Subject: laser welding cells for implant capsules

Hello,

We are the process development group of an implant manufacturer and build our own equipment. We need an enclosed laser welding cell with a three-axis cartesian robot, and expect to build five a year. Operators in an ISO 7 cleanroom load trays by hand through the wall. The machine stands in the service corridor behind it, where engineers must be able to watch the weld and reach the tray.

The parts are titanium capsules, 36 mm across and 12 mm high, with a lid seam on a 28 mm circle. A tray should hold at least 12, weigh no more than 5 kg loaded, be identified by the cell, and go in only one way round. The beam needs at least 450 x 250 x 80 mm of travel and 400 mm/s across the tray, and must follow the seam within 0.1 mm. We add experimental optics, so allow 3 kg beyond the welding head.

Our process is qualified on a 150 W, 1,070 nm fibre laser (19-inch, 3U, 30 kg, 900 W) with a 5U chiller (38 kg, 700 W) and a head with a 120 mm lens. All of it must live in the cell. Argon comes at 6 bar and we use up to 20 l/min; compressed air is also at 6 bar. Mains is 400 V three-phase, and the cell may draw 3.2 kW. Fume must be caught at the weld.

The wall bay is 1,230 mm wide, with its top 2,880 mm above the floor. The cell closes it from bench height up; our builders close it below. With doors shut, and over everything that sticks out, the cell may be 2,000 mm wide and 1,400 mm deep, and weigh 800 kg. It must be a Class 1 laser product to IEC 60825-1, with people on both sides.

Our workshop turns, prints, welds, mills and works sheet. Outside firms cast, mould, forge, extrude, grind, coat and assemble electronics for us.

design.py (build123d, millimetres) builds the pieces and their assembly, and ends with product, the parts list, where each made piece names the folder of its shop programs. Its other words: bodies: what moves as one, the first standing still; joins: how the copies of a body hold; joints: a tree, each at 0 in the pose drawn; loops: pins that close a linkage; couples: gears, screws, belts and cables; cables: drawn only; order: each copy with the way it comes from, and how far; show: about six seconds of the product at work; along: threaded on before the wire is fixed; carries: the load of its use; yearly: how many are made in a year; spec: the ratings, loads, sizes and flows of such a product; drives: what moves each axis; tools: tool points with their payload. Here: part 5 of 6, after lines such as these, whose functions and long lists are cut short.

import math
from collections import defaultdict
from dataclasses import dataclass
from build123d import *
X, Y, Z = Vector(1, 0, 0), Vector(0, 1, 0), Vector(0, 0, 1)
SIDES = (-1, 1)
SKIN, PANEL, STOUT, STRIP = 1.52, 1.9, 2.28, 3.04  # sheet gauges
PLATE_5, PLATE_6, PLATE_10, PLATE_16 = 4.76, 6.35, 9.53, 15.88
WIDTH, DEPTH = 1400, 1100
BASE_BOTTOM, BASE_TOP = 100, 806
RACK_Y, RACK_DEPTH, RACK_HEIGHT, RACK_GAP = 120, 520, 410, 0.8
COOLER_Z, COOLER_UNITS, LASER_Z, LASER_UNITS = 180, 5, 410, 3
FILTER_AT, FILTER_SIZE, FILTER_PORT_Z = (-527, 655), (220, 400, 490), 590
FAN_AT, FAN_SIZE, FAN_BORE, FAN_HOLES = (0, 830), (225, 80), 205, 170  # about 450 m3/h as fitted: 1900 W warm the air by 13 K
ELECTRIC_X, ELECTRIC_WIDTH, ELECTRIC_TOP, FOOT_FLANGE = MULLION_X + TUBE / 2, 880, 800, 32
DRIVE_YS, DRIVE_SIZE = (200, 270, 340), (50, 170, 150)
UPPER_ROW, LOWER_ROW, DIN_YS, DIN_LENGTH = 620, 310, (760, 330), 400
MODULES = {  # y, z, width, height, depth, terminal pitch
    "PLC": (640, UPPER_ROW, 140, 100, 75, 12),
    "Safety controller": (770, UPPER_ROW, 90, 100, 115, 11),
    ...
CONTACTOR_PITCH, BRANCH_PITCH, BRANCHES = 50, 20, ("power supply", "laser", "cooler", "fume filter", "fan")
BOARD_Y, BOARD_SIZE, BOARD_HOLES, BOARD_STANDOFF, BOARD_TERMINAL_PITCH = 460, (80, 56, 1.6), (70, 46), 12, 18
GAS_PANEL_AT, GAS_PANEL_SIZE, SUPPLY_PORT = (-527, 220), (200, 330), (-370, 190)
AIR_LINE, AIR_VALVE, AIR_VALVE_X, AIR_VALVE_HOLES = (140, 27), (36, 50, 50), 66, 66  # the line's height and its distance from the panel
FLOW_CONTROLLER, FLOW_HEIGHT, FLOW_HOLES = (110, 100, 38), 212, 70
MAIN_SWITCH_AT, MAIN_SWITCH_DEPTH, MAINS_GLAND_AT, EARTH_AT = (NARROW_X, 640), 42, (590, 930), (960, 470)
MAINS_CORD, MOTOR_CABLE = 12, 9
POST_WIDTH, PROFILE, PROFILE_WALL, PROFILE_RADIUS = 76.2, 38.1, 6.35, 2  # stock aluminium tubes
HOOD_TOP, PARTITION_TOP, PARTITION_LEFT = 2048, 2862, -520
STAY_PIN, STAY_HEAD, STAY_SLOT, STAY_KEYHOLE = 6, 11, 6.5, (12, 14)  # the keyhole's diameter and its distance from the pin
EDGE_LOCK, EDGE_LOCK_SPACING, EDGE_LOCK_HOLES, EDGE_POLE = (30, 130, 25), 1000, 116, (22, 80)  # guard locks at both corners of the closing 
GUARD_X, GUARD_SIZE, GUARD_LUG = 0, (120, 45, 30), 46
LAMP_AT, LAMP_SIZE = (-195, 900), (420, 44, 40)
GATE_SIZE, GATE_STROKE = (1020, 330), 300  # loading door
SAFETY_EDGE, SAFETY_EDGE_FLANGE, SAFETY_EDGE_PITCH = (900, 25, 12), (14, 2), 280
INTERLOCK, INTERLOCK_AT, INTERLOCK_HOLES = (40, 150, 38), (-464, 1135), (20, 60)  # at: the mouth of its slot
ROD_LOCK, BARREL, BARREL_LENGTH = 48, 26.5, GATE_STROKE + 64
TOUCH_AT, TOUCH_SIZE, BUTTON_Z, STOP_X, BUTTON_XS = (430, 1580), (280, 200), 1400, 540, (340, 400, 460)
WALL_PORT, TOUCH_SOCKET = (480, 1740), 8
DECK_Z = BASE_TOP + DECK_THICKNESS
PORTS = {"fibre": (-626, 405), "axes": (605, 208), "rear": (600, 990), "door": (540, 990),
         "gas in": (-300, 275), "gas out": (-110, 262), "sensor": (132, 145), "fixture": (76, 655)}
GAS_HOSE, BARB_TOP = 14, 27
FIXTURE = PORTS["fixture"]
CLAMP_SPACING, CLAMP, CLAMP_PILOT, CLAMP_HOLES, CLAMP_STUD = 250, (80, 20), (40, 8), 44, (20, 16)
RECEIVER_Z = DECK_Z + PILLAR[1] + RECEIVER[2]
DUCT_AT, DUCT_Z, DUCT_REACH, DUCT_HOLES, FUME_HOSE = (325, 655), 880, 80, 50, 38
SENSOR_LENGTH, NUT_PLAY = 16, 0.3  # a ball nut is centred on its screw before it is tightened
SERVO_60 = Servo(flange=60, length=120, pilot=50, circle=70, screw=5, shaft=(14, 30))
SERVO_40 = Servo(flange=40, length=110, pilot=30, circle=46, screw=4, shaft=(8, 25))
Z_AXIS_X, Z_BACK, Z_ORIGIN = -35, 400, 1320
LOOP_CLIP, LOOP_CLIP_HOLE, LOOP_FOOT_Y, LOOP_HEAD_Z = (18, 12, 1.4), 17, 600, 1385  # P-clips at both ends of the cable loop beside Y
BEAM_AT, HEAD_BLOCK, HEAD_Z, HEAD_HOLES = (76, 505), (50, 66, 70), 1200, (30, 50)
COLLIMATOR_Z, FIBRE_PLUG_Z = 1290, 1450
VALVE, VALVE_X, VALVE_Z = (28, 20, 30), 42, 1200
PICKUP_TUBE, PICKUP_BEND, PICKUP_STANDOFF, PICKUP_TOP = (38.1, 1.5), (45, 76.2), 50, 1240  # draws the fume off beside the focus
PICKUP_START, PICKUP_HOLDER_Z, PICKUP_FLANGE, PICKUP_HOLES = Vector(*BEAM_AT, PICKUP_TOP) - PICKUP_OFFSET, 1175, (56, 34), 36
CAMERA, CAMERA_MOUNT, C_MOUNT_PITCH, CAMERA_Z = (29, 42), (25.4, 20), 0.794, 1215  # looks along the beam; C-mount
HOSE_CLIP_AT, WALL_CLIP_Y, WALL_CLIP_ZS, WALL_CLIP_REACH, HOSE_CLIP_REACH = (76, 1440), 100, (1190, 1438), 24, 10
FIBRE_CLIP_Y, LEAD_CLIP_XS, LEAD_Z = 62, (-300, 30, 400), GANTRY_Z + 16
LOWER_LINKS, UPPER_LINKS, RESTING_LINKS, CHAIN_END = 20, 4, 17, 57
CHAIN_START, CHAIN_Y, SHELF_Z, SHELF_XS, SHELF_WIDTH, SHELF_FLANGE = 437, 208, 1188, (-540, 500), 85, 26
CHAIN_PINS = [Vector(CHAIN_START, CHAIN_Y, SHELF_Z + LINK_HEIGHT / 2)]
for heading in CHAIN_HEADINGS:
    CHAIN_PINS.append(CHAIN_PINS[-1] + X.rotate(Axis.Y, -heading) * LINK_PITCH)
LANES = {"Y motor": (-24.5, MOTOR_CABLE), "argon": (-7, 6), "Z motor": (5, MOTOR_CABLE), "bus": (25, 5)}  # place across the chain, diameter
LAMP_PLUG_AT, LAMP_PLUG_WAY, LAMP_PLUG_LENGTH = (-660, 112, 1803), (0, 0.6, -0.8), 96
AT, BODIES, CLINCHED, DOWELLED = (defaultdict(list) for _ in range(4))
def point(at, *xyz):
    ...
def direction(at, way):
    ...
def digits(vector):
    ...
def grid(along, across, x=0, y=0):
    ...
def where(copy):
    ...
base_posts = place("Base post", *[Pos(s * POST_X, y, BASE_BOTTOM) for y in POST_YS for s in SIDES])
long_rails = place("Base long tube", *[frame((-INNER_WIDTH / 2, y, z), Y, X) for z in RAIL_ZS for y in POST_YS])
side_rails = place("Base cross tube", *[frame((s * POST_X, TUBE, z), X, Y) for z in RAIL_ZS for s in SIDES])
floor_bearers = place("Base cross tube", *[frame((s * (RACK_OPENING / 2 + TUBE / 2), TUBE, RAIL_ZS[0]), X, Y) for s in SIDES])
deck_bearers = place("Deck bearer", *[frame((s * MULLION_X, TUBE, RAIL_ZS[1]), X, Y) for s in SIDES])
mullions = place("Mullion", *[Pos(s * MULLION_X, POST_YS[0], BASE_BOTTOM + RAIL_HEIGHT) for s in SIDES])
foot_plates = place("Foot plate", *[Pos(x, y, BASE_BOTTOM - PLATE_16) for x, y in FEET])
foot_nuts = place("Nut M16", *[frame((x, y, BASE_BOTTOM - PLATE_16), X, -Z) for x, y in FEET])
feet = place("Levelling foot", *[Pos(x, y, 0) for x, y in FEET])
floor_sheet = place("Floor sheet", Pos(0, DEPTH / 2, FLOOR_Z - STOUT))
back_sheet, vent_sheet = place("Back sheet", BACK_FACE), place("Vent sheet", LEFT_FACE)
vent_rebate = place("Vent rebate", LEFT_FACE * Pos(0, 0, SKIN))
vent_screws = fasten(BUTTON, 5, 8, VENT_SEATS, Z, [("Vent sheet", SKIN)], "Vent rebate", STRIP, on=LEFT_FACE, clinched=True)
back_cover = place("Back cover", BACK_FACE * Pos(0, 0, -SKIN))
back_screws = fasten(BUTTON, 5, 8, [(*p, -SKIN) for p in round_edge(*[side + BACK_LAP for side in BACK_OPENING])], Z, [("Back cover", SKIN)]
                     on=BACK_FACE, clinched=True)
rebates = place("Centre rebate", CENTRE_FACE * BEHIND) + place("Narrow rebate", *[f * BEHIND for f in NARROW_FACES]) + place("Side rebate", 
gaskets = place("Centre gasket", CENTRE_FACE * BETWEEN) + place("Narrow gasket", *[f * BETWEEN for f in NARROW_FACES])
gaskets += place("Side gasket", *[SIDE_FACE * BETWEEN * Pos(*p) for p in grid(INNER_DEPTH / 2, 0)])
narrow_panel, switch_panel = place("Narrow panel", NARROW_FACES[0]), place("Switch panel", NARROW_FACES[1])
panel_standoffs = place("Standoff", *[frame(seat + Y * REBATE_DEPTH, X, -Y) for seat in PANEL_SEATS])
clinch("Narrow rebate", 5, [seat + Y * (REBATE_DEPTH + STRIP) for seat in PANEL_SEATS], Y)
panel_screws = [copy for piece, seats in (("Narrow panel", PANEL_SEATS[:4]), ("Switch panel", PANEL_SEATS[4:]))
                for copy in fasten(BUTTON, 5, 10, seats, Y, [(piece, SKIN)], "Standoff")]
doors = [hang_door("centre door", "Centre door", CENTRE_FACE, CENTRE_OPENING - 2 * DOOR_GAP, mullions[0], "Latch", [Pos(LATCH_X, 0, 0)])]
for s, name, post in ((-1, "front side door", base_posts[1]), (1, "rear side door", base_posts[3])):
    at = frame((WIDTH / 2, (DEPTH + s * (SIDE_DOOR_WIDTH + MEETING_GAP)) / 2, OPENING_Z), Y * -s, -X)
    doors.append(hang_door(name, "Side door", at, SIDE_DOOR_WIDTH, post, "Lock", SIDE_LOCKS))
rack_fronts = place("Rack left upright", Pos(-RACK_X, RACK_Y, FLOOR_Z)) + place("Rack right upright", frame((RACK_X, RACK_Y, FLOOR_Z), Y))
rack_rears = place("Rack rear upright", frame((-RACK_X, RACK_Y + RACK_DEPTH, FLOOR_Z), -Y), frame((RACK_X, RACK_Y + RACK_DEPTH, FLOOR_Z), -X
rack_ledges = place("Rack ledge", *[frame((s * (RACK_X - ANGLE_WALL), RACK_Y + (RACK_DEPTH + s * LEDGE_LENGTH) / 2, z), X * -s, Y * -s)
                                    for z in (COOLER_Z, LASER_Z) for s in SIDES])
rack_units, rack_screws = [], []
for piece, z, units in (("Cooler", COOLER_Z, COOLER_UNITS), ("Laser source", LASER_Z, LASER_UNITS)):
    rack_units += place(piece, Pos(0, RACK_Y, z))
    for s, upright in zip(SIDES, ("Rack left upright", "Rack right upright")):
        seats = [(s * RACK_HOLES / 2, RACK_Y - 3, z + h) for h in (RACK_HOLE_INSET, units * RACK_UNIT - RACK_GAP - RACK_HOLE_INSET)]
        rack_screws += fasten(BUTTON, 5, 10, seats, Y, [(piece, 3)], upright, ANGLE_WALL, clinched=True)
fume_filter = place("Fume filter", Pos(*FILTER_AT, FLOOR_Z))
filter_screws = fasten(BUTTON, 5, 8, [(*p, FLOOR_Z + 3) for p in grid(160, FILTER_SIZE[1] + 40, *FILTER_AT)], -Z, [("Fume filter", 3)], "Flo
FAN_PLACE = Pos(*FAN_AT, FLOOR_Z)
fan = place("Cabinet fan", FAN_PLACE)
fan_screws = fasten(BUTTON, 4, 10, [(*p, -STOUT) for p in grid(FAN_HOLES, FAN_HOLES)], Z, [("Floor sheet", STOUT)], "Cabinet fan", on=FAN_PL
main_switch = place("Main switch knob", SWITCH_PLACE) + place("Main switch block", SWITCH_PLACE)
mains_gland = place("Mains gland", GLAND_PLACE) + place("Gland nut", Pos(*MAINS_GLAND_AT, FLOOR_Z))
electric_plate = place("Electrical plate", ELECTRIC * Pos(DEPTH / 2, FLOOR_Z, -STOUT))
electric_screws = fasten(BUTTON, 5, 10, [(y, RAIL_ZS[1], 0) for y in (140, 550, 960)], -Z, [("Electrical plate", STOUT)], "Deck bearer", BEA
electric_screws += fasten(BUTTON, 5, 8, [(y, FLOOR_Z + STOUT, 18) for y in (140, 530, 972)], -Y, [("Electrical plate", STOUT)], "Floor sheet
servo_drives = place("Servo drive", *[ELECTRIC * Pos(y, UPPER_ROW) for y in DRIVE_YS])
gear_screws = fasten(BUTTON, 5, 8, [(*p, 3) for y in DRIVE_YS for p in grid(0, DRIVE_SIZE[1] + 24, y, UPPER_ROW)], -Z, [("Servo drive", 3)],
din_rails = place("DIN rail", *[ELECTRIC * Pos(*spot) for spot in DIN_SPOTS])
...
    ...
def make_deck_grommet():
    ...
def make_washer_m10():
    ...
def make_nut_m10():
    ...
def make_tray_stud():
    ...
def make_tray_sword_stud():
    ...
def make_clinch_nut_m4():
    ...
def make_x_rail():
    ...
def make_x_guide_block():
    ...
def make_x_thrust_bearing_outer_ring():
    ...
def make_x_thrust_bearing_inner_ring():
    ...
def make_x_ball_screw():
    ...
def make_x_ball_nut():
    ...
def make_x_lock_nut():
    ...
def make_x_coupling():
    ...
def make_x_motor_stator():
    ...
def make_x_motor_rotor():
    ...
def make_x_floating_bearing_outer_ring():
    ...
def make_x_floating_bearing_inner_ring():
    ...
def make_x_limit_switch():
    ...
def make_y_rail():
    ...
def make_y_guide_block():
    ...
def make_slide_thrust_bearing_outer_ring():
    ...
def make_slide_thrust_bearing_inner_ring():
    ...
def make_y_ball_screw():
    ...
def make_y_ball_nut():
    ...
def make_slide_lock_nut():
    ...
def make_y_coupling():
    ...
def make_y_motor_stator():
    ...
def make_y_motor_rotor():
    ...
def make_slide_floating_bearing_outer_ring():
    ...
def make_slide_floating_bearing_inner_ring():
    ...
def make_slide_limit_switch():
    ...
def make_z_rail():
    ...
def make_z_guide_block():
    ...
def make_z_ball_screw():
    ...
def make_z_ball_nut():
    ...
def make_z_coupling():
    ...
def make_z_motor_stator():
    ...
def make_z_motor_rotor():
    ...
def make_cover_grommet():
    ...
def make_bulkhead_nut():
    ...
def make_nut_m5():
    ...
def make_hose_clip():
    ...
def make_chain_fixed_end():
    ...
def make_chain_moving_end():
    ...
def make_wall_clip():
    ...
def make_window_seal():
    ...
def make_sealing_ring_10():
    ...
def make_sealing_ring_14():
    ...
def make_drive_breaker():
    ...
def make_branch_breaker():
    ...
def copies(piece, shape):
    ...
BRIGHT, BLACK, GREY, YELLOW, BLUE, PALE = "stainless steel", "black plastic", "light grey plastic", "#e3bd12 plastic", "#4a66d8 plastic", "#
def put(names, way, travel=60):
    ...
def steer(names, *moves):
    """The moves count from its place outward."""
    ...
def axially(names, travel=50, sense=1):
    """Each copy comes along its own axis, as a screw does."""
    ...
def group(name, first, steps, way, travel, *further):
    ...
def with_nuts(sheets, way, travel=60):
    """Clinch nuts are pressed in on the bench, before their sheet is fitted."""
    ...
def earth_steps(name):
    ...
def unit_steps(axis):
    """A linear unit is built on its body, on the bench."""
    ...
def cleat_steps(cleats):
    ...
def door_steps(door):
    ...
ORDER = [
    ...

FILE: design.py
    *group("gas supply", gas_panel, [*axially(CLINCHED[gas_panel[0]] + flow_controller), *axially(flow_screws), *axially(gas_units), *axially(gas_unit_screws)], Z, 700),

    *axially(gas_panel_screws), *steer(air_valves, Y * -75, Z * 700), *steer(air_valve_screws, Y * -100, Z * 700),
    *put(rack_units, -Y, 650), *axially(rack_screws), *[step for door in doors for step in door_steps(door)],
    *group("deck", deck, [*put(gas_mount + pillars, Z), *put(deck_lug, -Z), *axially(mount_screws + pillar_screws + deck_lug_screw), *put(grommets, Z),
                          *group("manifold", manifold, [*axially(sealing_rings), *axially(pressure_switches), *axially(gauges + hose_fittings + sensor_plugs)], Z, 60),
                          *axially(manifold_screws)], Z, 60),
    *axially(deck_screws),
    *[step for k, b in enumerate(brackets) for step in group(f"bracket {k + 1}", b["foot"], put(b["gussets"], Z) + put(b["web"], Y) + put(b["top"], Z), Z, 60)
      + axially(b["dowels"], sense=-1) + axially(b["screws"])],
    *group("receiver", receiver, [*put(guide_pins, Z), *axially(guide_screws)], Z, 60), *axially(receiver_screws), *put(clamps + reader, Z), *axially(clamp_screws + reader_screws),
    *put(duct, Z), *axially(duct_screws), *with_nuts(low_cover, Z, 160), *axially(hose_grommet), *cleat_steps(cover_cleats),
    *group("tray", tray, [*put(tray_studs + tray_tag, -Z), *axially(stud_screws), *put(workpieces, Z)], Z, 200),
    *axially(studs), *group("X unit", axis_x["body"], [*unit_steps(axis_x), *put(saddles, -Z), *axially(saddle_dowels, sense=-1), *axially(saddle_screws)], Z, 90),
    *put(x_covers, Z, 90), *axially(x_cover_screws + cover_grommet + lead_clips),
    *put(adjusters, Z), *axially(adjuster_screws + jack_screws), *axially(stud_washers), *axially(stud_nuts), *axially(seat_screws),
    *with_nuts(shelf, Z), *axially(shelf_screws, 9),
    *group("Y unit", axis_y["body"], [*unit_steps(axis_y), *axially(grease_plug), *group("dowelled X table", x_table, axially(x_table_dowels + y_body_dowels, sense=-1), -Z, 60),
                                      *axially(y_body_screws), *put(y_beam, -Z), *axially(y_beam_screws, 60), *put(driver, -Y), *axially(driver_screws)], Z, 60),
    *axially(x_table_screws), *put(distributor, Z), *axially(distributor_screws + loop_post),
    *group("Z bracket", upright, [*put(y_table, -Z), *axially(upright_dowels + z_body_dowels, sense=-1), *axially(upright_screws)], Z, 60),
    *axially(y_table_dowels, sense=-1), *axially(y_table_screws),
    *put(loop_angle, Y), *axially(loop_clips), *axially(loop_screws), *axially(loop_nut),
    *group("Z unit", axis_z["body"], unit_steps(axis_z), Y, 60), *axially(z_body_screws),
    *group("arm", hose_arm, axially(arm_fitting) + axially(arm_nut), Z, 130), *axially(arm_screws),
    *group("head", head_plate, [*axially(head_dowels + head_plate_dowels, sense=-1), *put(head, Y), *axially(head_screws), *put(gas_valve + hose_clip, -Y), *axially(valve_screws),
                                *put(cover_glass, -Z), *put(nozzle, -Z), *axially(nozzle_screw), *put(fibre_plug, Z), *axially(camera)], Y, 90),
    *axially(head_plate_screws), *group("pickup", pickup_holder, put(pickup, -Z, 90), X, 60), *axially(pickup_screws, 20),
    *put(chain_ends, Z), *put(cable_clamps, Z), *axially(chain_screws),
    *[{"put": [link], "in_place": "opened"} for link in links],  # the side plates are sprung over the next link's pins
    *put(side_sills + front_sill + rear_sill, Z), *cleat_steps(hood_cleats), *put(hinge_post + closing_post + rear_post + corner_post + inner_post, Z),
    *[step for name in ("left wall", "right wall") for step in group(name, earths[name]["sheet"], earth_steps(name), Z, 2100)],
    *[step for k in (0, 1) for step in group(f"side header {k + 1}", [side_headers[k]], put([panel_cords[k]], -Z), Z, 60)],
    *put(front_header, Z), *put(rear_headers, Y), *put(corner_angles, Z, 30), *axially(corner_screws, 13),
    *group("closing strip", stop_strips[1:], [*put(edge_locks, Y), *axially(edge_lock_screws)], Y, 60), *put(stop_strips[:1], Y), *axially(stop_screws),
    *axially(wall_clips), *axially(guard + stop_station), *axially(guard_screws), *axially(station_screws, 110),
    *group("rear wall", rear_wall, axially(CLINCHED[rear_wall[0]]) + earth_steps("rear wall"), Y, 15, Z * 200, Y * 100), *axially(wall_screws, 14), *axially(wall_grommet),
    *group("partition", casing_uprights, [*put(casing_rails, Y, 80), *put(hatch_jambs, Y, 80), *with_nuts(fascia, Y)], Y, 8, Z * 170, Y * 100),
    *axially(shoe_screws + casing_sleeves), *steer(casing_screws + hatch_screws, Y * -60, X * -80, Z * 2000), *axially(hatch_brush, 20),
    *group("operator plate", console, [*put(touch_panel + buttons, Y), *put(contact_blocks, -Y), *axially(touch_screws)], Y, 60), *axially(console_screws),
    *group("loading door", gate, [*put(bushes + gate_lug + key_angle + safety_edge, -Y), *axially(bush_washers + door_key),
                                  *axially(bush_screws + lug_screws + key_screws + safety_edge_screws, 45),
                                  *put(shafts, Z, 300), *put(holders[:2], -Z), *put(holders[2:], Z), *put(holder_pads, Y)], Z, 100, Y * -120, Z * 2000),
    *steer(holder_screws, Y * -100, Z * 2000), *steer(pinch_screws[0::2], X * 30, Y * -100, Z * 2000), *steer(pinch_screws[1::2], X * -30, Y * -100, Z * 2000),
    *group("door drive", cylinder + cylinder_switches, [*put(cylinder_bracket, -Z, 380), *put(cylinder_nut, -Z, 380), *put(rod_nuts[:1], -Z)], Z, 20, Y * -120, Z * 1700),
    *axially(cylinder_screws), *steer(rod_nuts[1:], Z * -15, Y * -100, Z * 1700),
    *steer(interlock, Z * -35, Y * -100, Z * 2000), *steer(interlock_screws, Y * -60, Z * 2000),
    *put(partition_cap, Z), *axially(partition_cap_screws), *put(window_seal, -Y),
    *group("service door", pane, [*put(frame_leaves[:1] + pane_leaves[:1], -Y), *put(frame_leaves[1:] + pane_leaves[1:], -Y), *put(backings[:2], Y),
                                  *axially(pane_screws[0] + pane_screws[1]), *put(strikes, X), *put(edge_targets + window_target, Y),
                                  *axially(edge_target_screws + window_target_screws)], -Y, 60),
    *axially(leaf_screws, 12), *steer(stay, X * STAY_KEYHOLE[1], Z * -12, Y * -60), *put(backings[2:], Y), *axially(pane_screws[2]),
    *put(roof_beam, Z), *put(beam_cleats, Z), *axially(beam_screws, 11),
    *group("roof", roof, [*put(lamp, -Z), *axially(lamp_screws), *earth_steps("roof")], Z, 60, Y * -60, Z * 900), *axially(roof_screws),
    *put(upper_panel, -Y), *axially(upper_screws), {"put": ties, "in_place": "tied"},
    {"put": hose_clamps, "in_place": "threaded"},  # slid along their hoses, then pinched shut
    *axially(panel_standoffs), *put(narrow_panel, -Y),
    *group("switch panel", switch_panel, [*put(main_switch[:1], -Y), *put(main_switch[1:], Y)], -Y, 60), *axially(panel_screws), *put(vent_sheet, -X), *axially(vent_screws), *put(back_cover, Y), *axially(back_screws),
]

# ---------------------------------------------------------------- cables and hoses; those inside the base and behind the partition
# Supply rails
#   400 V 3N~ 16 A: mains cord, main switch, breaker, terminal row. Its earth core goes to the earth bar.
#   Earth, a wire each from the bar: terminal row, electrical plate, frame, deck, the three doors, the three walls and the roof. The axes, through their motor cables.
#   230 V from the terminal row, through a C6 breaker each: laser 4 A on L1; cooler 3 A, fume filter 1.5 A, fan 0.3 A and power supply 1.2 A on L2.
#   230 V on L3, through the C10 drive breaker and both contactors: servo drives 2.8 A with their torque limits set (5 A, and 15 A peak, without them).
#   24 V 10 A from the power supply, fused at 4 A each: PLC with its outputs 2.2 A, safety controller with locks, coils and dump valve 2.4 A, network switch 1.3 A,
#   brake board 0.3 A, control supply of the three servo drives 1.5 A, which keeps them on the bus while their mains is off.
# Motors, brake and encoders
#   X, Y, Z motor (2.8, 2.8, 1.1 A; peak 8.4, 8.4, 3.3 A): servo drives 1, 2, 3, one 9 mm hybrid chain cable each with 0.5 mm2 power cores (9 A) and the encoder pair.
#   Z brake (24 V 0.3 A): brake board, released by servo drive 3, on two more cores of the Z motor cable.
# Safety controller, which trades states, lock requests and the cycle's start with the PLC over the network switch
#   Both emergency stops, and the service door's three locks in series: the laser interlock opens, the drives brake, then safe torque off, both contactors
#   and the dump valve drop. Without air the rod lock holds the loading door and the clamps stay locked. The third push button resets.
#   Loading door interlock: laser interlock and safe torque off only. Safety edge: dump valve.
#   Flow switch of the cooler and flow monitor of the fume filter: laser interlock.
# PLC
#   Inputs: X limit switches, pressure switches of argon and air, argon flow, clamp sensors, cylinder switches, RFID reader and two push buttons.
#   Y and Z limit switches: sensor distributor and its bus cable.
#   Outputs: lamp, valve terminal and the argon flow's set value. Touch panel, seam camera and laser: network switch.
# The ducts and ties of runs that stand still, and the plugs at the units' sockets, are left out
CABLES = []
DARK, ORANGE, SIGNAL, NETWORK, EARTH = "black rubber", "#d9731c plastic", "grey plastic", "#3c9a4e plastic", "#9db52a plastic"
BEND = 4  # bend radius, in cable diameters
FACE_X = ELECTRIC_X + STOUT


def run(d, *corners, body="frame", bend=BEND):
    """Stations of a cable that is laid in straight runs from corner to corner."""
    corners = [Vector(corner) for corner in corners]
    ways = [(b - a).normalized() for a, b in zip(corners, corners[1:])]
    stations = [(corners[0], ways[0])]
    for corner, before, after in zip(corners[1:], ways, ways[1:]):
        cut = max(bend * d * math.tan(math.radians(before.get_angle(after) / 2)), 1)
        stations += [(corner - before * cut, before), (corner + after * cut, after)]
    return [[body, digits(at), digits(way)] for at, way in [*stations, (corners[-1], ways[-1])]]

def swag(first, last, *points, body="frame"):
    """Stations of a cable that curves freely, from its first direction to its last."""
    points = [Vector(p) for p in points]
    legs = [(b - a).normalized() for a, b in zip(points, points[1:])]
    ways = [Vector(first), *[a + b for a, b in zip(legs, legs[1:])], Vector(last)]
    return [[body, digits(at), digits(way.normalized())] for at, way in zip(points, ways)]


def cable(d, finish, *corners, then=(), bend=BEND):
    CABLES.append({"d": d, "finish": finish, "through": run(d, *corners, bend=bend) + list(then)})


def level(at, z):
    return Vector(Vector(at).X, Vector(at).Y, z)


def terminal(module, side, k, shift=0):
    """Terminal k on the top (1) or underside (-1) of a module."""
    y, z, width, height, _, pitch = MODULES[module]
    return Vector(FACE_X + 18 + k % 3 * 6, y + shift + (k - (width // pitch - 1) / 2) * pitch, z + side * height / 2)


def drive_terminal(drive, side, k):
    return Vector(FACE_X + 60 + 25 * k, DRIVE_YS[drive], UPPER_ROW + side * DRIVE_SIZE[1] / 2)


def board_terminal(k):
    return Vector(FACE_X + BOARD_STANDOFF + 4, BOARD_Y + (k - 1) * BOARD_TERMINAL_PITCH, UPPER_ROW - BOARD_SIZE[1] / 2)


def valve_port(k):
    return point(where(gas_units[0]), 14 * (k - 3), 40, 15)


def wire(d, finish, a, b, z):
    """Joins two terminals by a run at height z."""
    cable(d, finish, a, level(a, z), level(b, z), b)


def crossing(a, b, z, k):
    """Corners at height z from over a to over b, round the nearer end of the electrical plate if it stands between them."""
    side = 1 if a.X > FACE_X else -1
    gap = 62 + 5 * k if a.Y + b.Y < DEPTH else DEPTH - 62 - 5 * k
    detour = [(FACE_X + s * 70, gap, z) for s in (side, -side)] if (b.X - FACE_X) * side < 0 else []
    return [level(a, z), *detour, level(b, z)]


def slot(opening, k):
    """Eight places in a ring in a deck grommet."""
    return Vector(*PORTS[opening]) + X.rotate(Axis.Z, 45 * k) * 11


def riser(start, opening, k, top):
    """Corners from a terminal, along under the deck and up through a grommet."""
    return [start, *crossing(start, slot(opening, k), 756 - 3 * k, k), level(slot(opening, k), top)]


def to_rear(d, finish, start, socket, z, k):
    """From a terminal to a socket on the back of a unit."""
    behind = Vector(socket) + Y * 70
    cable(d, finish, start, *crossing(start, behind, z, k), behind, socket)


# Supply
SWITCH_OUT, BREAKER_IN = Vector(MAIN_SWITCH_AT[0], MAIN_SWITCH_DEPTH, MAIN_SWITCH_AT[1]), terminal("Circuit breaker", 1, 1)
SWITCH_IN = SWITCH_OUT + (0, -20, -28)
CORD_ON_FLOOR = [(634, 950), (682, 980), (715, 1055), (743, 1109), (823, 1151), (894, 1203), (968, 1224)]
cable(MAINS_CORD, DARK, SWITCH_IN, level(SWITCH_IN, 500), (MAINS_GLAND_AT[0], 130, 500), (*MAINS_GLAND_AT, 500), (*MAINS_GLAND_AT, 58),
      then=swag((1, 0.5, 0), (1, 0.3, 0), *[(*p, MAINS_CORD / 2 + 0.5) for p in CORD_ON_FLOOR]))
cable(9, DARK, SWITCH_OUT, SWITCH_OUT + Y * 60, level(SWITCH_OUT + Y * 60, 420), (570, BREAKER_IN.Y, 420), level(BREAKER_IN, 420), BREAKER_IN)
wire(9, DARK, terminal("Circuit breaker", -1, 1), terminal("Terminal row", -1, 10), 190)
FUSED = {load: terminal("Branch breaker", -1, 0, -k * BRANCH_PITCH) for k, load in enumerate(BRANCHES)}
for k in range(len(BRANCHES)):
    wire(6, DARK, terminal("Terminal row", 1, k + 1), terminal("Branch breaker", 1, 0, -k * BRANCH_PITCH), 392 + 7 * k)
wire(6, DARK, FUSED["power supply"], terminal("Power supply", -1, 1), 215)
wire(7, DARK, terminal("Terminal row", 1, 0), terminal("Drive breaker", 1, 0), 384)
wire(7, DARK, terminal("Drive breaker", -1, 0) + X * 20, terminal("Contactor", -1, 1) + X * 14, 232)
wire(7, DARK, terminal("Contactor", 1, 1), terminal("Contactor", 1, 2, CONTACTOR_PITCH), 385)
DRIVE_FEED = terminal("Contactor", -1, 2, CONTACTOR_PITCH)
cable(7, DARK, DRIVE_FEED, level(DRIVE_FEED, 235), *[level(DRIVE_FEED + X * 100, z) for z in (235, 450)], level(drive_terminal(2, -1, 0), 450), drive_terminal(2, -1, 0))
for drive in (1, 2):  # mains, control supply, safe torque off and field bus go on from drive to drive
    wire(7, DARK, drive_terminal(drive, -1, drive - 1), drive_terminal(drive - 1, -1, drive - 1), 500)
    wire(4, YELLOW, drive_terminal(drive, -1, drive + 1), drive_terminal(drive - 1, -1, drive + 1), 510)
    wire(4, BLUE, drive_terminal(drive, -1, drive + 1) - Y * 16, drive_terminal(drive - 1, -1, drive + 1) + Y * 16, 517)
    wire(5, NETWORK, drive_terminal(drive, 1, drive - 1), drive_terminal(drive - 1, 1, drive - 1), 727)
RACK_BACK = RACK_Y + RACK_DEPTH - 20
FILTER_BACK = FILTER_AT[1] + FILTER_SIZE[1] / 2
for k, (load, socket) in enumerate({"laser": (180, RACK_BACK, LASER_Z + 30), "cooler": (150, RACK_BACK, COOLER_Z + 130), "fume filter": (FILTER_AT[0], FILTER_BACK, 320)}.items()):
    to_rear(7, DARK, FUSED[load], socket, 206 - 9 * k, 2 * k)
FAN_FEED, FAN_LEAD = FUSED["fan"], point(FAN_PLACE, FAN_SIZE[0] / 2, 60, 30)
cable(6, DARK, FAN_FEED, *crossing(FAN_FEED, FAN_LEAD + X * 50, FAN_LEAD.Z, 6), FAN_LEAD)


# Earth
def lug_tail(lug, reach=0):
    return point(where(lug[0]), 0, 21 + reach, 3.2)


def earth_run(side, k, *corners):
    start = terminal("Earth bar", side, k)
    return [start, level(start, Vector(corners[0]).Z), *corners]


def earth_wire(side, k, lug, *corners):
    cable(4, EARTH, *earth_run(side, k, *corners), lug_tail(lug, 25), lug_tail(lug))


wire(4, EARTH, SWITCH_IN + X * 4, terminal("Earth bar", 1, 5), 400)
wire(4, EARTH, terminal("Earth bar", -1, 0), terminal("Terminal row", -1, 11), 250)
earth_wire(1, 4, earth_lug, lug_tail(earth_lug, 25) + (20, -40, 0))
earth_wire(-1, 4, earths["frame"]["lug"], level(lug_tail(earths["frame"]["lug"], 25), 245))
earth_wire(1, 0, deck_lug, level(lug_tail(deck_lug, 25), 385))
for k, name in enumerate(("right wall", "rear wall", "roof")):
    rise, lug = Vector(*PORTS["rear"]) + X.rotate(Axis.Z, 120 * k) * 2.5, earths[name]["lug"]
    corner = [level(rise + (50, 45), z) for z in (1020, lug_tail(lug).Z)] if k else []
    earth_wire(1, k + 1, lug, level(rise, 370 + 5 * k), level(rise, 920), *corner)
LEFT_RISE, LEFT_TURN = slot("fibre", 3), Vector(FACE_X + 110, DEPTH - 62)
earth_wire(-1, 5, earths["left wall"]["lug"], level(LEFT_TURN, 240), *crossing(LEFT_TURN, LEFT_RISE, 720, 0), level(LEFT_RISE, 870))
for k, door in enumerate(doors, 1):  # with a belly of slack for the swing
    tail, inward = lug_tail(earths[door["name"]]["lug"]), direction(door["at"], Z)
    foot = level(tail + inward * 60, 160)
    cable(4, EARTH, *earth_run(-1, k, *crossing(terminal("Earth bar", -1, k) + X * 60, foot, foot.Z, 0)), foot + Z * 20,
          then=swag(Z * -0.3 - inward, Z, tail + inward * 70 - Z * 50, tail, body=door["name"]))

# Controls
wire(4, BLUE, terminal("Power supply", 1, 2), terminal("Fuse module", -1, 7), 435)
for k, end in enumerate((terminal("Network switch", -1, 0), terminal("Safety controller", -1, 0), terminal("PLC", -1, 10), board_terminal(2), drive_terminal(2, -1, 3) + Y * 16)):
    wire(4, BLUE, terminal("Fuse module", -1, k), end, 550 - 12 * k)
wire(4, SIGNAL, drive_terminal(2, -1, 0) + Y * 16, board_terminal(1), 480)
wire(4, ORANGE, board_terminal(0), drive_terminal(2, -1, 1) + Y * 16, 495)
wire(4, YELLOW, terminal("Safety controller", -1, 1), drive_terminal(2, -1, 2), 465)
wire(4, YELLOW, terminal("Safety controller", -1, 7), terminal("Contactor", 1, 0), 480)
wire(4, YELLOW, terminal("Safety controller", -1, 5), terminal("Contactor", 1, 3, CONTACTOR_PITCH), 495)
wire(5, NETWORK, terminal("Safety controller", -1, 4), terminal("Network switch", -1, 2), 530)
wire(5, NETWORK, terminal("PLC", -1, 8), terminal("Network switch", -1, 1), 540)
wire(5, NETWORK, terminal("PLC", 1, 0) + X * 22, drive_terminal(2, 1, 0), 727)
to_rear(4, YELLOW, terminal("Safety controller", 1, 0), (40, RACK_BACK, LASER_Z + 30), 700, 6)
to_rear(5, NETWORK, terminal("Network switch", 1, 0), (10, RACK_BACK, LASER_Z + 30), 708, 7)
to_rear(4, YELLOW, terminal("Safety controller", -1, 2), (110, RACK_BACK, COOLER_Z + 130), 440, 5)
to_rear(4, YELLOW, terminal("Safety controller", -1, 3), (FILTER_AT[0], FILTER_BACK, 380), 455, 3)
FLOW_IN, FLOW_SOCKET, FLOW_OUT = [point(FLOW_PLACE, x, -FLOW_CONTROLLER[1] / 2, FLOW_CONTROLLER[2] - 12) for x in (35, 0, -35)]

for k, (d, finish, start, end) in enumerate(((6, SIGNAL, terminal("PLC", 1, 4) + X * 22, valve_port(0)), (5, SIGNAL, terminal("PLC", 1, 3) + X * 22, FLOW_SOCKET),
                                             (5, YELLOW, terminal("Safety controller", 1, 1), point(AT["Dump valve"][0], 0, 18, AIR_VALVE[2] + 20)))):
    cable(d, finish, start, *crossing(start, end, 716 + 7 * k, 8 - k), end)

# Axes: X is wired directly, the rest through the cable chain and a loop beside the Y unit
X_PLUG = point(where(axis_x["motor"][0]), motor_plug(SERVO_60)[0]) + (12, 2, 0)
cable(MOTOR_CABLE, DARK, *riser(drive_terminal(0, 1, 3), "axes", 1, X_PLUG.Z), (slot("axes", 1).X, X_PLUG.Y, X_PLUG.Z), X_PLUG)
SENSOR_TAILS = {name: point(where(name), 0, 0, SENSOR_LENGTH - axis["unit"].size.wall) for axis in axes for name in axis["sensors"]}
LEAD_Y = point(where(lead_clips[0]), 0, 0, HOSE_CLIP_REACH).Y
for k, name in enumerate(axis_x["sensors"]):  # clipped along the body, clear of the Z unit
    tail, z = SENSOR_TAILS[name] - (0, 3, 4), LEAD_Z + 1.6 - 3.2 * k
    corners = riser(terminal("PLC", 1, k), "axes", 2 + k / 2, z)
    cable(3, DARK, *corners, (corners[-1].X, LEAD_Y, z), (tail.X, LEAD_Y, z), tail)
CHAIN_OUT = CHAIN_PINS[-1] + X * CHAIN_END
LOOP_Z, LOOP_EYES = 1262, [point(at, -LOOP_CLIP_HOLE, 0, LOOP_CLIP[0] / 2 + LOOP_CLIP[2]) for at in LOOP_SEATS]
BUNDLE = {name: [eye + (x, 0, s * z) for eye, s in zip(LOOP_EYES, SIDES)]  # where each lies in the lower and in the upper clip
          for name, (x, z) in zip(("Z motor", "argon", *axis_z["sensors"]), ((0, 4), (0, -4.5), (6, -2), (-6, -2)))}


def chained(name, finish, start, k, *corners, then=()):
    """Up through the deck, through every link of the chain, and on by these corners on the X slide."""
    lane, d = LANES[name]
    entry, out = CHAIN_PINS[0] + (CHAIN_END, lane, 0), CHAIN_OUT + Y * lane
    inside = [[body, digits((a + b) / 2 + Y * lane), digits((b - a).normalized())] for body, a, b in zip(LINK_BODIES, CHAIN_PINS, CHAIN_PINS[1:])]
    cable(d, finish, *riser(start, "axes", k, 950), entry + X * 70, entry, then=inside[RESTING_LINKS - 1:] + run(d, out, *corners, body="X slide", bend=3.3) + list(then), bend=3.5)


def looped(name, finish, start, k, turn, x, *corners):
    """Through the chain, back beside the Y unit, and by a loop onto the Y slide."""
    lane, d = LANES[name]
    y, back, (foot, top) = CHAIN_Y + lane, 280 - lane, BUNDLE[name]
    chained(name, finish, start, k, (turn, y, CHAIN_OUT.Z), (turn, back, CHAIN_OUT.Z), (x, back, CHAIN_OUT.Z - 15), (x, back + 40, LOOP_Z),
            foot - Y * 60, foot + Y * 10, then=run(d, top + Y * 14, *corners, body="Y slide", bend=3.3))


Y_PLUG = point(where(axis_y["motor"][0]), motor_plug(SERVO_60)[0]) + (0, 6, 9)
Z_PLUG = point(where(axis_z["motor"][0]), motor_plug(SERVO_40)[0]) - Z * 12
BUS_PLUG, ARM_INLET = point(DISTRIBUTOR, 0, -14, 16), point(ARM_PORT, 0, 0, -12)
chained("Y motor", DARK, drive_terminal(1, 1, 3), 6, level(Y_PLUG - X * 8, CHAIN_OUT.Z), Y_PLUG)
chained("bus", DARK, terminal("PLC", 1, 2), 3.1, CHAIN_OUT + (20, LANES["bus"][0], 0), (-158, 266, 1315), level(BUS_PLUG, 1290), BUS_PLUG)
Z_TURN = BUNDLE["Z motor"][1] - Y * 34
looped("Z motor", DARK, drive_terminal(2, 1, 3), 4, -148, -216, Z_TURN, level(Z_PLUG, Z_TURN.Z), Z_PLUG)
wire(6, BLUE, valve_port(1), FLOW_IN, 500)
looped("argon", BLUE, FLOW_OUT, 5, -130, -226, BUNDLE["argon"][1] - Y * 80, (-150, 320, ARM_INLET.Z), ARM_INLET - X * 32, ARM_INLET)
for k, (beside, above) in enumerate(zip(axis_y["sensors"], axis_z["sensors"])):
    socket, tail, out = point(DISTRIBUTOR, -12, 10 - 14 * k, 10), SENSOR_TAILS[beside], X * (16 + 5 * k)
    CABLES.append({"d": 3, "finish": DARK, "through": run(3, socket, socket - out, ((socket - out).X, tail.Y, tail.Z), tail, body="X slide")})
    socket, tail, (foot, top) = point(DISTRIBUTOR, -2 - 4 * k, 12, 16), SENSOR_TAILS[above], BUNDLE[above]
    turn, out = Vector(top.X, Z_BACK + 10 - 3 * k, top.Z), tail + X * 13
    CABLES.append({"d": 3, "finish": DARK, "through": run(3, socket, level(socket, LOOP_Z), foot - Y * 60, foot + Y * 10, body="X slide")
                   + run(3, top + Y * 14, turn, (out.X, turn.Y, turn.Z), out, tail, body="Y slide")})

# Head: argon from the arm, and the fibre with its interlock lead and the cross-jet tube in one free arch
CLIP_EYE = point(where(hose_clip[0]), 0, 0, HOSE_CLIP_REACH)
CABLES.append({"d": 6, "finish": BLUE, "through": swag(direction(ARM_PORT, X), (0.45, 0.6, 0.62), point(ARM_PORT, 18, 0, 13), (-82, 255, 1427), body="Y slide")
               + swag((0.6, 0.75, 0), -Z, (22, 388, 1528), CLIP_EYE + Z * 15, body="Z slide")
               + swag(-Z, -Z, CLIP_EYE - Z * 15, (56, CLIP_EYE.Y, 1320), (VALVE_X, CLIP_EYE.Y, VALVE_Z + VALVE[2] / 2), body="Z slide")})


def arch(lane):
    return [[body, digits(point(tie, lane, 0, 8 * s)), digits(direction(tie, Z))] for tie, body in zip(TIE_PLACES, TIE_BODIES) for s in SIDES]


WALL_EYES = [point(at, 0, 0, WALL_CLIP_REACH) for at in AT["Wall clip"]]
for d, k, lane in ((6, 1, -4.8), (5, 2, 0.9)):
    x, rise = 100 + 3 * lane, slot("fibre", k)
    cable(d, YELLOW, (x, RACK_BACK, LASER_Z + 66), (x, 800, LASER_Z + 66), (-330, 800, LASER_Z + 66), (-330 + lane, 800, 690), (-330 + lane, rise.Y, 690), level(rise, 690), level(rise, BASE_TOP), bend=15,
          then=swag((-0.15, -1, 0.1), Z, *[Vector(p) - X * (lane + 2.2) for p in ((-640, 295, 905), (-653, 178, 945), (-660, 85, 1070), WALL_EYES[2] - Z * 8)])
          + run(d, *[WALL_EYES[3] + (-lane - 2.2, 0, 8 * s) for s in SIDES]) + arch(lane)
          + swag((0.2, -0.3, -0.9), -Z, (205, 672 + lane, 1750), (150, 560 + lane, 1580), (BEAM_AT[0], BEAM_AT[1] + lane / 2 + 1, FIBRE_PLUG_Z), body="Z slide"))
JET_PORT = Vector(BEAM_AT[0] - 16, BEAM_AT[1] - 22, HEAD_Z + HEAD_BLOCK[2] / 2)
cable(4, PALE, *riser(valve_port(2), "fibre", 4, DECK_Z + 6),
      then=swag((-0.2, -1, 0.5), Z, (-655, 280, 915), (-662, 170, 985), WALL_EYES[0]) + run(4, WALL_EYES[1] - Z * 20, WALL_EYES[1] + Z * 10) + arch(5.6)
      + swag((0.2, -0.3, -0.9), -Z, (175, 660, 1770), (135, 575, 1655), level(JET_PORT, 1500), body="Z slide") + run(4, JET_PORT + Z * 20, JET_PORT, body="Z slide"))

# Lamp, guards and operator panel
LAMP_END = Vector(LAMP_AT[0] - LAMP_SIZE[0] / 2, LAMP_AT[1], HOOD_TOP - LAMP_SIZE[2] / 2)
cable(5, PALE, LAMP_END, LAMP_END - X * 20,
      then=swag((-0.6, -0.8, -0.1), LAMP_PLUG_WAY, (-620, 780, 2000), (-672, 480, 1975), (-672, 200, 1965), (-668, 72, 1900), LAMP_PLUG_AT))
LAMP_JOINT = [Vector(LAMP_PLUG_AT) + Vector(LAMP_PLUG_WAY) * LAMP_PLUG_LENGTH * share for share in (0, 0.4, 0.6, 1)]
for d, a, b in zip((13, 9, 13), LAMP_JOINT, LAMP_JOINT[1:]):  # M12 plug and socket, moulded onto the two leads
    cable(d, DARK, a, b)
cable(4, DARK, *riser(terminal("PLC", 1, 10), "rear", 4, 875), (450, 1000, DECK_Z + 3), (-650, 1000, DECK_Z + 3), (-675, 1000, 1190), (-675, 900, 1190),
      then=swag((0, -1, 0.8), -Vector(LAMP_PLUG_WAY), (-665, 677, 1230), (-662, 440, 1450), (-660, 335, 1545), LAMP_JOINT[-1]))
GUARD_TAIL, (LOWER_LOCK, UPPER_LOCK) = point(GUARD, -GUARD_SIZE[0] / 2 - 22, 0, GUARD_SIZE[2] / 2), AT["Edge lock"]
LOCK_IN, LOCK_OUT = point(LOWER_LOCK, 0, 0, EDGE_LOCK[2]), point(UPPER_LOCK, -EDGE_LOCK[0] / 2, -55, EDGE_LOCK[2] / 2)
cable(5, DARK, *riser(terminal("Safety controller", 1, 2), "axes", 7.5, LOCK_IN.Z), LOCK_IN)
cable(5, DARK, *[point(at, 0, s * EDGE_LOCK[1] / 2, EDGE_LOCK[2] / 2) for s, at in zip(SIDES, AT["Edge lock"])])
cable(5, DARK, LOCK_OUT, LOCK_OUT - X * 30, level(LOCK_OUT - X * 90, HEADER_Z), level(GUARD_TAIL + X * 22, HEADER_Z), GUARD_TAIL + X * 22, GUARD_TAIL)
INTERLOCK_TAIL, ON_DECK = point(INTERLOCK_PLACE, 0, -INTERLOCK[1] - 15, INTERLOCK[2] / 2), DECK_Z + 3
cable(5, SIGNAL, *riser(terminal("Safety controller", 1, 4), "rear", 3, 885), (450, 1022, ON_DECK), (-380, 1022, ON_DECK), level(INTERLOCK_TAIL, ON_DECK), INTERLOCK_TAIL)
STATION_TURN = STATION.position + X * (PROFILE + 15)
cable(4, DARK, *riser(terminal("Safety controller", 1, 3), "fibre", 6, 872), STATION_TURN + Y * 190, STATION_TURN, STATION.position)


def up_corner(start, k, top, opening="rear"):
    """Corners up the cabin's rear right corner."""
    corner = slot(opening, k) + (50, 45)
    return [*riser(start, opening, k, 920), level(corner, 1020), level(corner, top)]


def to_fascia(d, finish, start, k, *corners):
    x, z = grid(16, 16, *WALL_PORT)[k - 5]
    inside = up_corner(start, k, z)
    cable(d, finish, *inside, (x, inside[-1].Y, z), (x, CASING_MID, z), (x, CASING_MID, z - 70), *corners)


to_fascia(5, NETWORK, terminal("Network switch", 1, 1), 5, (TOUCH_AT[0], CASING_MID, TOUCH_AT[1]), TOUCH.position)
BLOCK_TOPS = [Vector(x, CASING_MID, BUTTON_Z + 19) for x in (*BUTTON_XS, STOP_X)]
for k, (start, end) in enumerate(zip((terminal("PLC", 1, 8), terminal("Safety controller", 1, 5), terminal("Safety controller", 1, 6)), BLOCK_TOPS[1:])):
    to_fascia(4, SIGNAL, start, 6 + k, end + Z * 50, end)
wire(4, SIGNAL, *[top - Z * 38 for top in BLOCK_TOPS[:2]], BUTTON_Z - 45)  # the two buttons of the PLC share one cable

# Fixture, gas, air, water and fume
cable(4, SIGNAL, *riser(terminal("PLC", 1, 7), "fixture", 2, 850), (*FIXTURE, 890), (*FIXTURE, RECEIVER_Z))
for k, spot in zip((4, 0), CLAMP_SPOTS):
    for d, finish, start, s in ((4, BLUE, valve_port(3) + Y * (2 * k - 4), 0), (3, SIGNAL, terminal("PLC", 1, 5 + k // 4), 1)):
        end = Vector(*spot, RECEIVER_Z - CLAMP_PILOT[1]) + Y * (4 * s - 2)
        cable(d, finish, *riser(start, "fixture", k + s, 870), level(end, 870), end)
BREATHER = level(slot("rear", 2) - Y * 80, 700)  # the cylinder's upper room only breathes, through a tube that ends open in the base
for k, start, z in ((1, valve_port(4), -8.5), (2, BREATHER, 8.5 - BARREL_LENGTH)):
    fitting = point(CYLINDER, 24, 0, z - ROD_LOCK)
    cable(6, PALE, *up_corner(start, k, fitting.Z), fitting + X * 90, fitting)
RELEASE_PORT = point(CYLINDER, 13, 46, -ROD_LOCK / 2)
cable(4, PALE, *up_corner(valve_port(5), 6, RELEASE_PORT.Z, "door"), RELEASE_PORT + X * 90, RELEASE_PORT)
for k, at in enumerate(AT["Cylinder switch"]):
    tail = point(at, BARREL / 2 + 10, 0, 0)
    cable(3, DARK, *up_corner(terminal("PLC", 1, 8 + k) + X * 22, 7 + k, tail.Z, "door"), tail + X * 90, tail)
EDGE_TAIL = point(GATE_FOOT, SAFETY_EDGE[0] / 2 - 12, SAFETY_EDGE_FLANGE[0], 3)
cable(4, YELLOW, *up_corner(terminal("Safety controller", 1, 7), 5, 1580, "door"),  # a coiled lead spans the door's stroke
      then=run(4, EDGE_TAIL + Z * (GATE_SIZE[1] - 30), EDGE_TAIL, body="loading door"))
PLUG_TAILS = [point(at, 0, 0, PLUG_LENGTH) for at in AT["Sensor plug"]]
MOUNT_TOP = DECK_Z + PLATE_6
LEFT_DROP = level(PLUG_TAILS[0] - X * 23, MOUNT_TOP + 3)
cable(5, YELLOW, *riser(terminal("PLC", 1, 3), "gas in", 6, 868), (-305, 225, 868), LEFT_DROP + Y * 45, LEFT_DROP, level(LEFT_DROP, PLUG_TAILS[0].Z), PLUG_TAILS[0])
cable(5, YELLOW, *riser(terminal("PLC", 1, 4), "sensor", 0, DECK_Z), then=swag((-0.6, 0, 0.8), -X, PLUG_TAILS[1] + (48, 0, -16), PLUG_TAILS[1]))
HOSE_TOPS, HOSE_ARCH = [point(at, 0, 0, BARB_TOP) for at in AT["Hose fitting"]], 978
for top, opening, end in zip(HOSE_TOPS, MOUNT_PORTS, (Vector(*SUPPLY_PORT, BASE_BOTTOM) + X * 7, valve_port(6))):
    back = level(top, 0) - PORTS[opening]
    cable(GAS_HOSE, PALE, end, level(end, 590), (*PORTS[opening], 660), (*PORTS[opening], 860),
          then=swag(back, -Z, level(top - back.normalized() * (HOSE_ARCH - top.Z), HOSE_ARCH), top) + run(GAS_HOSE, top - Z * 2, top - Z * 20))
AIR_SUPPLY, VALVE_FEED = Vector(*SUPPLY_PORT, BASE_BOTTOM) - X * 9, point(where(gas_units[0]), -52, -30, 18)
AIR_OUT, AIR_IN = [point(where(gas_units[1]), s * (AIR_VALVE_X + AIR_VALVE[0] / 2), 0, AIR_LINE[1]) for s in SIDES]
cable(8, BLUE, AIR_SUPPLY, level(AIR_SUPPLY, AIR_IN.Z), AIR_IN)
for s in SIDES:  # shut-off valve, regulator and dump valve stand in one line
    cable(8, BLUE, *[point(where(gas_units[1]), s * x, 0, AIR_LINE[1]) for x in (23, AIR_VALVE_X - AIR_VALVE[0] / 2)])
cable(8, BLUE, AIR_OUT, AIR_OUT - X * 36, VALVE_FEED - X * 68, VALVE_FEED)
for x in (-120, -160):
    cable(12, BLUE, *[(x, RACK_BACK + y, z) for y, z in ((0, COOLER_Z + 150), (70, COOLER_Z + 150), (70, LASER_Z + 40), (0, LASER_Z + 40))])
cable(FUME_HOSE, SIGNAL, (FILTER_AT[0] + FILTER_SIZE[0] / 2 + 8, FILTER_AT[1], FILTER_PORT_Z), (*DUCT_AT, FILTER_PORT_Z), (*DUCT_AT, BASE_TOP - 20))
# A self-supporting stretch hose with push-on cuffs follows the head, and the camera's cable is tied along it
HOSE_FOOT = HOSE_PASSAGE + X * 134
cable(FUME_HOSE, SIGNAL, (DUCT_AT[0] + DUCT_REACH, DUCT_AT[1], DUCT_Z), HOSE_FOOT, level(HOSE_FOOT, PICKUP_TOP), bend=3.2,
      then=run(FUME_HOSE, PICKUP_START + Z * 40, PICKUP_START, body="Z slide"))
CAMERA_TAIL, BESIDE_HOSE = point(CAMERA_PORT, 0, 0, CAMERA_MOUNT[1] + CAMERA[1]), Y * (FUME_HOSE / 2 + 3)
cable(5, NETWORK, *riser(terminal("Network switch", 1, 2), "door", 4, 900), *[level(HOSE_FOOT + BESIDE_HOSE, z) for z in (1000, PICKUP_TOP)],
      then=run(5, PICKUP_START + BESIDE_HOSE + Z * 60, PICKUP_START + BESIDE_HOSE + Z * 30, CAMERA_TAIL + (40, 30, 0), CAMERA_TAIL + Y * 30, CAMERA_TAIL, body="Z slide"))

if __name__ == "__main__":
    assembly = Compound(children=[
        *copies("Base post", make_base_post()),  # Base post
        *copies("Base long tube", make_base_long_tube()),  # Base long tube
        *copies("Base cross tube", make_base_cross_tube()),  # Base cross tube
        *copies("Deck bearer", make_deck_bearer()),  # Deck bearer
        *copies("Mullion", make_mullion()),  # Mullion
        *copies("Foot plate", make_foot_plate()),  # Foot plate
        *copies("Nut M16", make_nut_m16()),  # Nut M16
        *copies("Levelling foot", make_levelling_foot()),  # Levelling foot
        *copies("Floor sheet", make_floor_sheet()),  # Floor sheet
        *copies("Back sheet", make_back_sheet()),  # Back sheet
        *copies("Vent sheet", make_vent_sheet()),  # Vent sheet
        *copies("Vent rebate", make_vent_rebate()),  # Vent rebate
        *copies("Clinch nut M5", make_clinch_nut_m5()),  # Clinch nut M5
        *copies("Back cover", make_back_cover()),  # Back cover
        *copies("Centre rebate", make_centre_rebate()),  # Centre rebate
        *copies("Narrow rebate", make_narrow_rebate()),  # Narrow rebate
        *copies("Side rebate", make_side_rebate()),  # Side rebate
        *copies("Centre gasket", make_centre_gasket()),  # Centre gasket
        *copies("Narrow gasket", make_narrow_gasket()),  # Narrow gasket
        *copies("Side gasket", make_side_gasket()),  # Side gasket
        *copies("Narrow panel", make_narrow_panel()),  # Narrow panel
        *copies("Switch panel", make_switch_panel()),  # Switch panel
        *copies("Standoff", make_standoff()),  # Standoff
        *copies("Centre door", make_centre_door()),  # Centre door
        *copies("Hinge frame knuckle", make_hinge_frame_knuckle()),  # Hinge frame knuckle
        *copies("Hinge door knuckle", make_hinge_door_knuckle()),  # Hinge door knuckle
        *copies("Hinge pin", make_hinge_pin()),  # Hinge pin
        *copies("Latch housing", make_latch_housing()),  # Latch housing
        *copies("Barrel nut", make_barrel_nut()),  # Barrel nut
        *copies("Latch spindle", make_latch_spindle()),  # Latch spindle
        *copies("Latch tongue", make_latch_tongue()),  # Latch tongue
        *copies("Side door", make_side_door()),  # Side door
        *copies("Lock housing", make_lock_housing()),  # Lock housing
        *copies("Lock spindle", make_lock_spindle()),  # Lock spindle
        *copies("Lock tongue", make_lock_tongue()),  # Lock tongue
        *copies("Rack left upright", make_rack_left_upright()),  # Rack left upright
        *copies("Rack right upright", make_rack_right_upright()),  # Rack right upright
        *copies("Rack rear upright", make_rack_rear_upright()),  # Rack rear upright
        *copies("Rack ledge", make_rack_ledge()),  # Rack ledge
        *copies("Cooler", make_cooler()),  # Cooler
        *copies("Laser source", make_laser_source()),  # Laser source
        *copies("Fume filter", make_fume_filter()),  # Fume filter
        *copies("Cabinet fan", make_cabinet_fan()),  # Cabinet fan
        *copies("Main switch knob", make_main_switch_knob()),  # Main switch knob
        *copies("Main switch block", make_main_switch_block()),  # Main switch block
        *copies("Mains gland", make_mains_gland()),  # Mains gland
        *copies("Gland nut", make_gland_nut()),  # Gland nut
        *copies("Electrical plate", make_electrical_plate()),  # Electrical plate
        *copies("Servo drive", make_servo_drive()),  # Servo drive
        *copies("DIN rail", make_din_rail()),  # DIN rail
        *copies("PLC", make_plc()),  # PLC
        *copies("Safety controller", make_safety_controller()),  # Safety controller
        *copies("Network switch", make_network_switch()),  # Network switch
        *copies("Fuse module", make_fuse_module()),  # Fuse module
        *copies("Power supply", make_power_supply()),  # Power supply
        *copies("Terminal row", make_terminal_row()),  # Terminal row
        *copies("Contactor", make_contactor()),  # Contactor
        *copies("Earth bar", make_earth_bar()),  # Earth bar
        *copies("Circuit breaker", make_circuit_breaker()),  # Circuit breaker
        *copies("Drive breaker", make_drive_breaker()),  # Drive breaker
        *copies("Branch breaker", make_branch_breaker()),  # Branch breaker
        *copies("Board standoff", make_board_standoff()),  # Board standoff
        *copies("Clinch nut M3", make_clinch_nut_m3()),  # Clinch nut M3
        *copies("Brake board", make_brake_board()),  # Brake board
        *copies("Earth lug", make_earth_lug()),  # Earth lug
        *copies("Wall grommet", make_wall_grommet()),  # Wall grommet
        *copies("Gas panel", make_gas_panel()),  # Gas panel
        *copies("Valve terminal", make_valve_terminal()),  # Valve terminal
        *copies("Filter regulator", make_filter_regulator()),  # Filter regulator
        *copies("Dump valve", make_dump_valve()),  # Dump valve
        *copies("Shut-off valve", make_shut_off_valve()),  # Shut-off valve
        *copies("Argon flow controller", make_argon_flow_controller()),  # Argon flow controller
        *copies("Deck", make_deck()),  # Deck
        *copies("Deck grommet", make_deck_grommet()),  # Deck grommet
        *copies("Bracket foot", make_bracket_foot()),  # Bracket foot
        *copies("Bracket gusset", make_bracket_gusset()),  # Bracket gusset
        *copies("Bracket web", make_bracket_web()),  # Bracket web
        *copies("Bracket top", make_bracket_top()),  # Bracket top
        *copies("Saddle", make_saddle()),  # Saddle
        *copies("Washer M10", make_washer_m10()),  # Washer M10
        *copies("Nut M10", make_nut_m10()),  # Nut M10
        *copies("Adjusting block", make_adjusting_block()),  # Adjusting block
        *copies("Manifold mount", make_manifold_mount()),  # Manifold mount
        *copies("Gas manifold", make_gas_manifold()),  # Gas manifold
        *copies("Sealing ring 14", make_sealing_ring_14()),  # Sealing ring 14
        *copies("Sealing ring 10", make_sealing_ring_10()),  # Sealing ring 10
        *copies("Pressure switch", make_pressure_switch()),  # Pressure switch
        *copies("Sensor plug", make_sensor_plug()),  # Sensor plug
        *copies("Pressure gauge", make_pressure_gauge()),  # Pressure gauge
        *copies("Hose fitting", make_hose_fitting()),  # Hose fitting
        *copies("Ear clamp", make_ear_clamp()),  # Ear clamp
        *copies("Receiver pillar", make_receiver_pillar()),  # Receiver pillar
        *copies("Tray receiver", make_tray_receiver()),  # Tray receiver
        *copies("Guide pin", make_guide_pin()),  # Guide pin
        *copies("Zero point clamp", make_zero_point_clamp()),  # Zero point clamp
        *copies("RFID reader", make_rfid_reader()),  # RFID reader
        *copies("Tray", make_tray()),  # Tray
        *copies("RFID tag", make_rfid_tag()),  # RFID tag
        *copies("Tray stud", make_tray_stud()),  # Tray stud
        *copies("Tray sword stud", make_tray_sword_stud()),  # Tray sword stud
        *copies("Workpiece", make_workpiece()),  # Workpiece
        *copies("Low cover", make_low_cover()),  # Low cover
        *copies("Duct elbow", make_duct_elbow()),  # Duct elbow
        *copies("Cleat", make_cleat()),  # Cleat
        *copies("X body", make_x_body()),  # X body
        *copies("X rail", make_x_rail()),  # X rail
        *copies("X guide block", make_x_guide_block()),  # X guide block
        *copies("X carriage", make_x_carriage()),  # X carriage
        *copies("X drive housing", make_x_drive_housing()),  # X drive housing
        *copies("X thrust bearing outer ring", make_x_thrust_bearing_outer_ring()),  # X thrust bearing outer ring
        *copies("X thrust bearing inner ring", make_x_thrust_bearing_inner_ring()),  # X thrust bearing inner ring
        *copies("X bearing cap", make_x_bearing_cap()),  # X bearing cap
        *copies("Buffer", make_buffer()),  # Buffer
        *copies("X ball screw", make_x_ball_screw()),  # X ball screw
        *copies("X ball nut", make_x_ball_nut()),  # X ball nut
        *copies("X lock nut", make_x_lock_nut()),  # X lock nut
        *copies("X coupling", make_x_coupling()),  # X coupling
        *copies("X motor stator", make_x_motor_stator()),  # X motor stator
        *copies("X motor rotor", make_x_motor_rotor()),  # X motor rotor
        *copies("X floating bearing outer ring", make_x_floating_bearing_outer_ring()),  # X floating bearing outer ring
        *copies("X floating bearing inner ring", make_x_floating_bearing_inner_ring()),  # X floating bearing inner ring
        *copies("X end block", make_x_end_block()),  # X end block
        *copies("X limit switch", make_x_limit_switch()),  # X limit switch
        *copies("X cover", make_x_cover()),  # X cover
        *copies("Y body", make_y_body()),  # Y body
        *copies("Y rail", make_y_rail()),  # Y rail
        *copies("Y guide block", make_y_guide_block()),  # Y guide block
        *copies("Slide carriage", make_slide_carriage()),  # Slide carriage
        *copies("Y drive housing", make_y_drive_housing()),  # Y drive housing
        *copies("Slide thrust bearing outer ring", make_slide_thrust_bearing_outer_ring()),  # Slide thrust bearing outer ring
        *copies("Slide thrust bearing inner ring", make_slide_thrust_bearing_inner_ring()),  # Slide thrust bearing inner ring
        *copies("Slide bearing cap", make_slide_bearing_cap()),  # Slide bearing cap
        *copies("Y ball screw", make_y_ball_screw()),  # Y ball screw
        *copies("Y ball nut", make_y_ball_nut()),  # Y ball nut
        *copies("Slide lock nut", make_slide_lock_nut()),  # Slide lock nut
        *copies("Y coupling", make_y_coupling()),  # Y coupling
        *copies("Y motor stator", make_y_motor_stator()),  # Y motor stator
        *copies("Y motor rotor", make_y_motor_rotor()),  # Y motor rotor
        *copies("Slide floating bearing outer ring", make_slide_floating_bearing_outer_ring()),  # Slide floating bearing outer ring
        *copies("Slide floating bearing inner ring", make_slide_floating_bearing_inner_ring()),  # Slide floating bearing inner ring
        *copies("Slide end block", make_slide_end_block()),  # Slide end block
        *copies("Slide limit switch", make_slide_limit_switch()),  # Slide limit switch
        *copies("Y cover", make_y_cover()),  # Y cover
        *copies("Z body", make_z_body()),  # Z body
        *copies("Z rail", make_z_rail()),  # Z rail
        *copies("Z guide block", make_z_guide_block()),  # Z guide block
        *copies("Z drive housing", make_z_drive_housing()),  # Z drive housing
        *copies("Z ball screw", make_z_ball_screw()),  # Z ball screw
        *copies("Z ball nut", make_z_ball_nut()),  # Z ball nut
        *copies("Z coupling", make_z_coupling()),  # Z coupling
        *copies("Z motor stator", make_z_motor_stator()),  # Z motor stator
        *copies("Z motor rotor", make_z_motor_rotor()),  # Z motor rotor
        *copies("Z cover", make_z_cover()),  # Z cover
        *copies("X motor cover", make_x_motor_cover()),  # X motor cover
        *copies("X end cover", make_x_end_cover()),  # X end cover
        *copies("Cover grommet", make_cover_grommet()),  # Cover grommet
        *copies("X table", make_x_table()),  # X table
        *copies("Y table", make_y_table()),  # Y table
        *copies("Z upright", make_z_upright()),  # Z upright
        *copies("Head plate", make_head_plate()),  # Head plate
        *copies("Y beam", make_y_beam()),  # Y beam
        *copies("Grease plug", make_grease_plug()),  # Grease plug
        *copies("Hose arm", make_hose_arm()),  # Hose arm
        *copies("Bulkhead fitting", make_bulkhead_fitting()),  # Bulkhead fitting
        *copies("Bulkhead nut", make_bulkhead_nut()),  # Bulkhead nut
        *copies("Corner angle", make_corner_angle()),  # Corner angle
        *copies("Loop clip", make_loop_clip()),  # Loop clip
        *copies("Nut M5", make_nut_m5()),  # Nut M5
        *copies("Welding head", make_welding_head()),  # Welding head
        *copies("Seam camera", make_seam_camera()),  # Seam camera
        *copies("Fume pickup", make_fume_pickup()),  # Fume pickup
        *copies("Pickup holder", make_pickup_holder()),  # Pickup holder
        *copies("Fibre plug", make_fibre_plug()),  # Fibre plug
        *copies("Cover glass", make_cover_glass()),  # Cover glass
        *copies("Gas throttle", make_gas_throttle()),  # Gas throttle
        *copies("Gas nozzle", make_gas_nozzle()),  # Gas nozzle
        *copies("Hose clip", make_hose_clip()),  # Hose clip
        *copies("Sensor distributor", make_sensor_distributor()),  # Sensor distributor
        *copies("Chain shelf", make_chain_shelf()),  # Chain shelf
        *copies("Chain driver", make_chain_driver()),  # Chain driver
        *copies("Chain link", make_chain_link()),  # Chain link
        *copies("Chain fixed end", make_chain_fixed_end()),  # Chain fixed end
        *copies("Chain moving end", make_chain_moving_end()),  # Chain moving end
        *copies("Cable clamp", make_cable_clamp()),  # Cable clamp
        *copies("Clinch nut M4", make_clinch_nut_m4()),  # Clinch nut M4
        *copies("Hinge post", make_hinge_post()),  # Hinge post
        *copies("Closing post", make_closing_post()),  # Closing post
        *copies("Rear post", make_rear_post()),  # Rear post

        *copies("Partition corner post", make_partition_corner_post()),  # Partition corner post
        *copies("Partition inner post", make_partition_inner_post()),  # Partition inner post
        *copies("Front sill", make_front_sill()),  # Front sill
        *copies("Front header", make_front_header()),  # Front header
        *copies("Left sill", make_left_sill()),  # Left sill
        *copies("Side sill", make_side_sill()),  # Side sill
        *copies("Side header", make_side_header()),  # Side header
        *copies("Rear sill", make_rear_sill()),  # Rear sill
        *copies("Rear header", make_rear_header()),  # Rear header
        *copies("Partition header", make_partition_header()),  # Partition header
        *copies("Roof beam", make_roof_beam()),  # Roof beam
        *copies("Side panel", make_side_panel()),  # Side panel
        *copies("Panel gasket", make_panel_gasket()),  # Panel gasket
        *copies("Roof", make_roof()),  # Roof
        *copies("Cabin lamp", make_cabin_lamp()),  # Cabin lamp
        *copies("Wall clip", make_wall_clip()),  # Wall clip
        *copies("Cable tie", make_cable_tie()),  # Cable tie
        *copies("Stop strip", make_stop_strip()),  # Stop strip
        *copies("Closing strip", make_closing_strip()),  # Closing strip
        *copies("Window seal", make_window_seal()),  # Window seal
        *copies("Window pane", make_window_pane()),  # Window pane
        *copies("Window hinge frame leaf", make_window_hinge_frame_leaf()),  # Window hinge frame leaf
        *copies("Window hinge pane leaf", make_window_hinge_pane_leaf()),  # Window hinge pane leaf
        *copies("Pane backing", make_pane_backing()),  # Pane backing
        *copies("Stay bracket", make_stay_bracket()),  # Stay bracket
        *copies("Stay arm", make_stay_arm()),  # Stay arm
        *copies("Edge lock", make_edge_lock()),  # Edge lock
        *copies("Pane strike", make_pane_strike()),  # Pane strike
        *copies("Edge armature", make_edge_armature()),  # Edge armature
        *copies("Stop station", make_stop_station()),  # Stop station
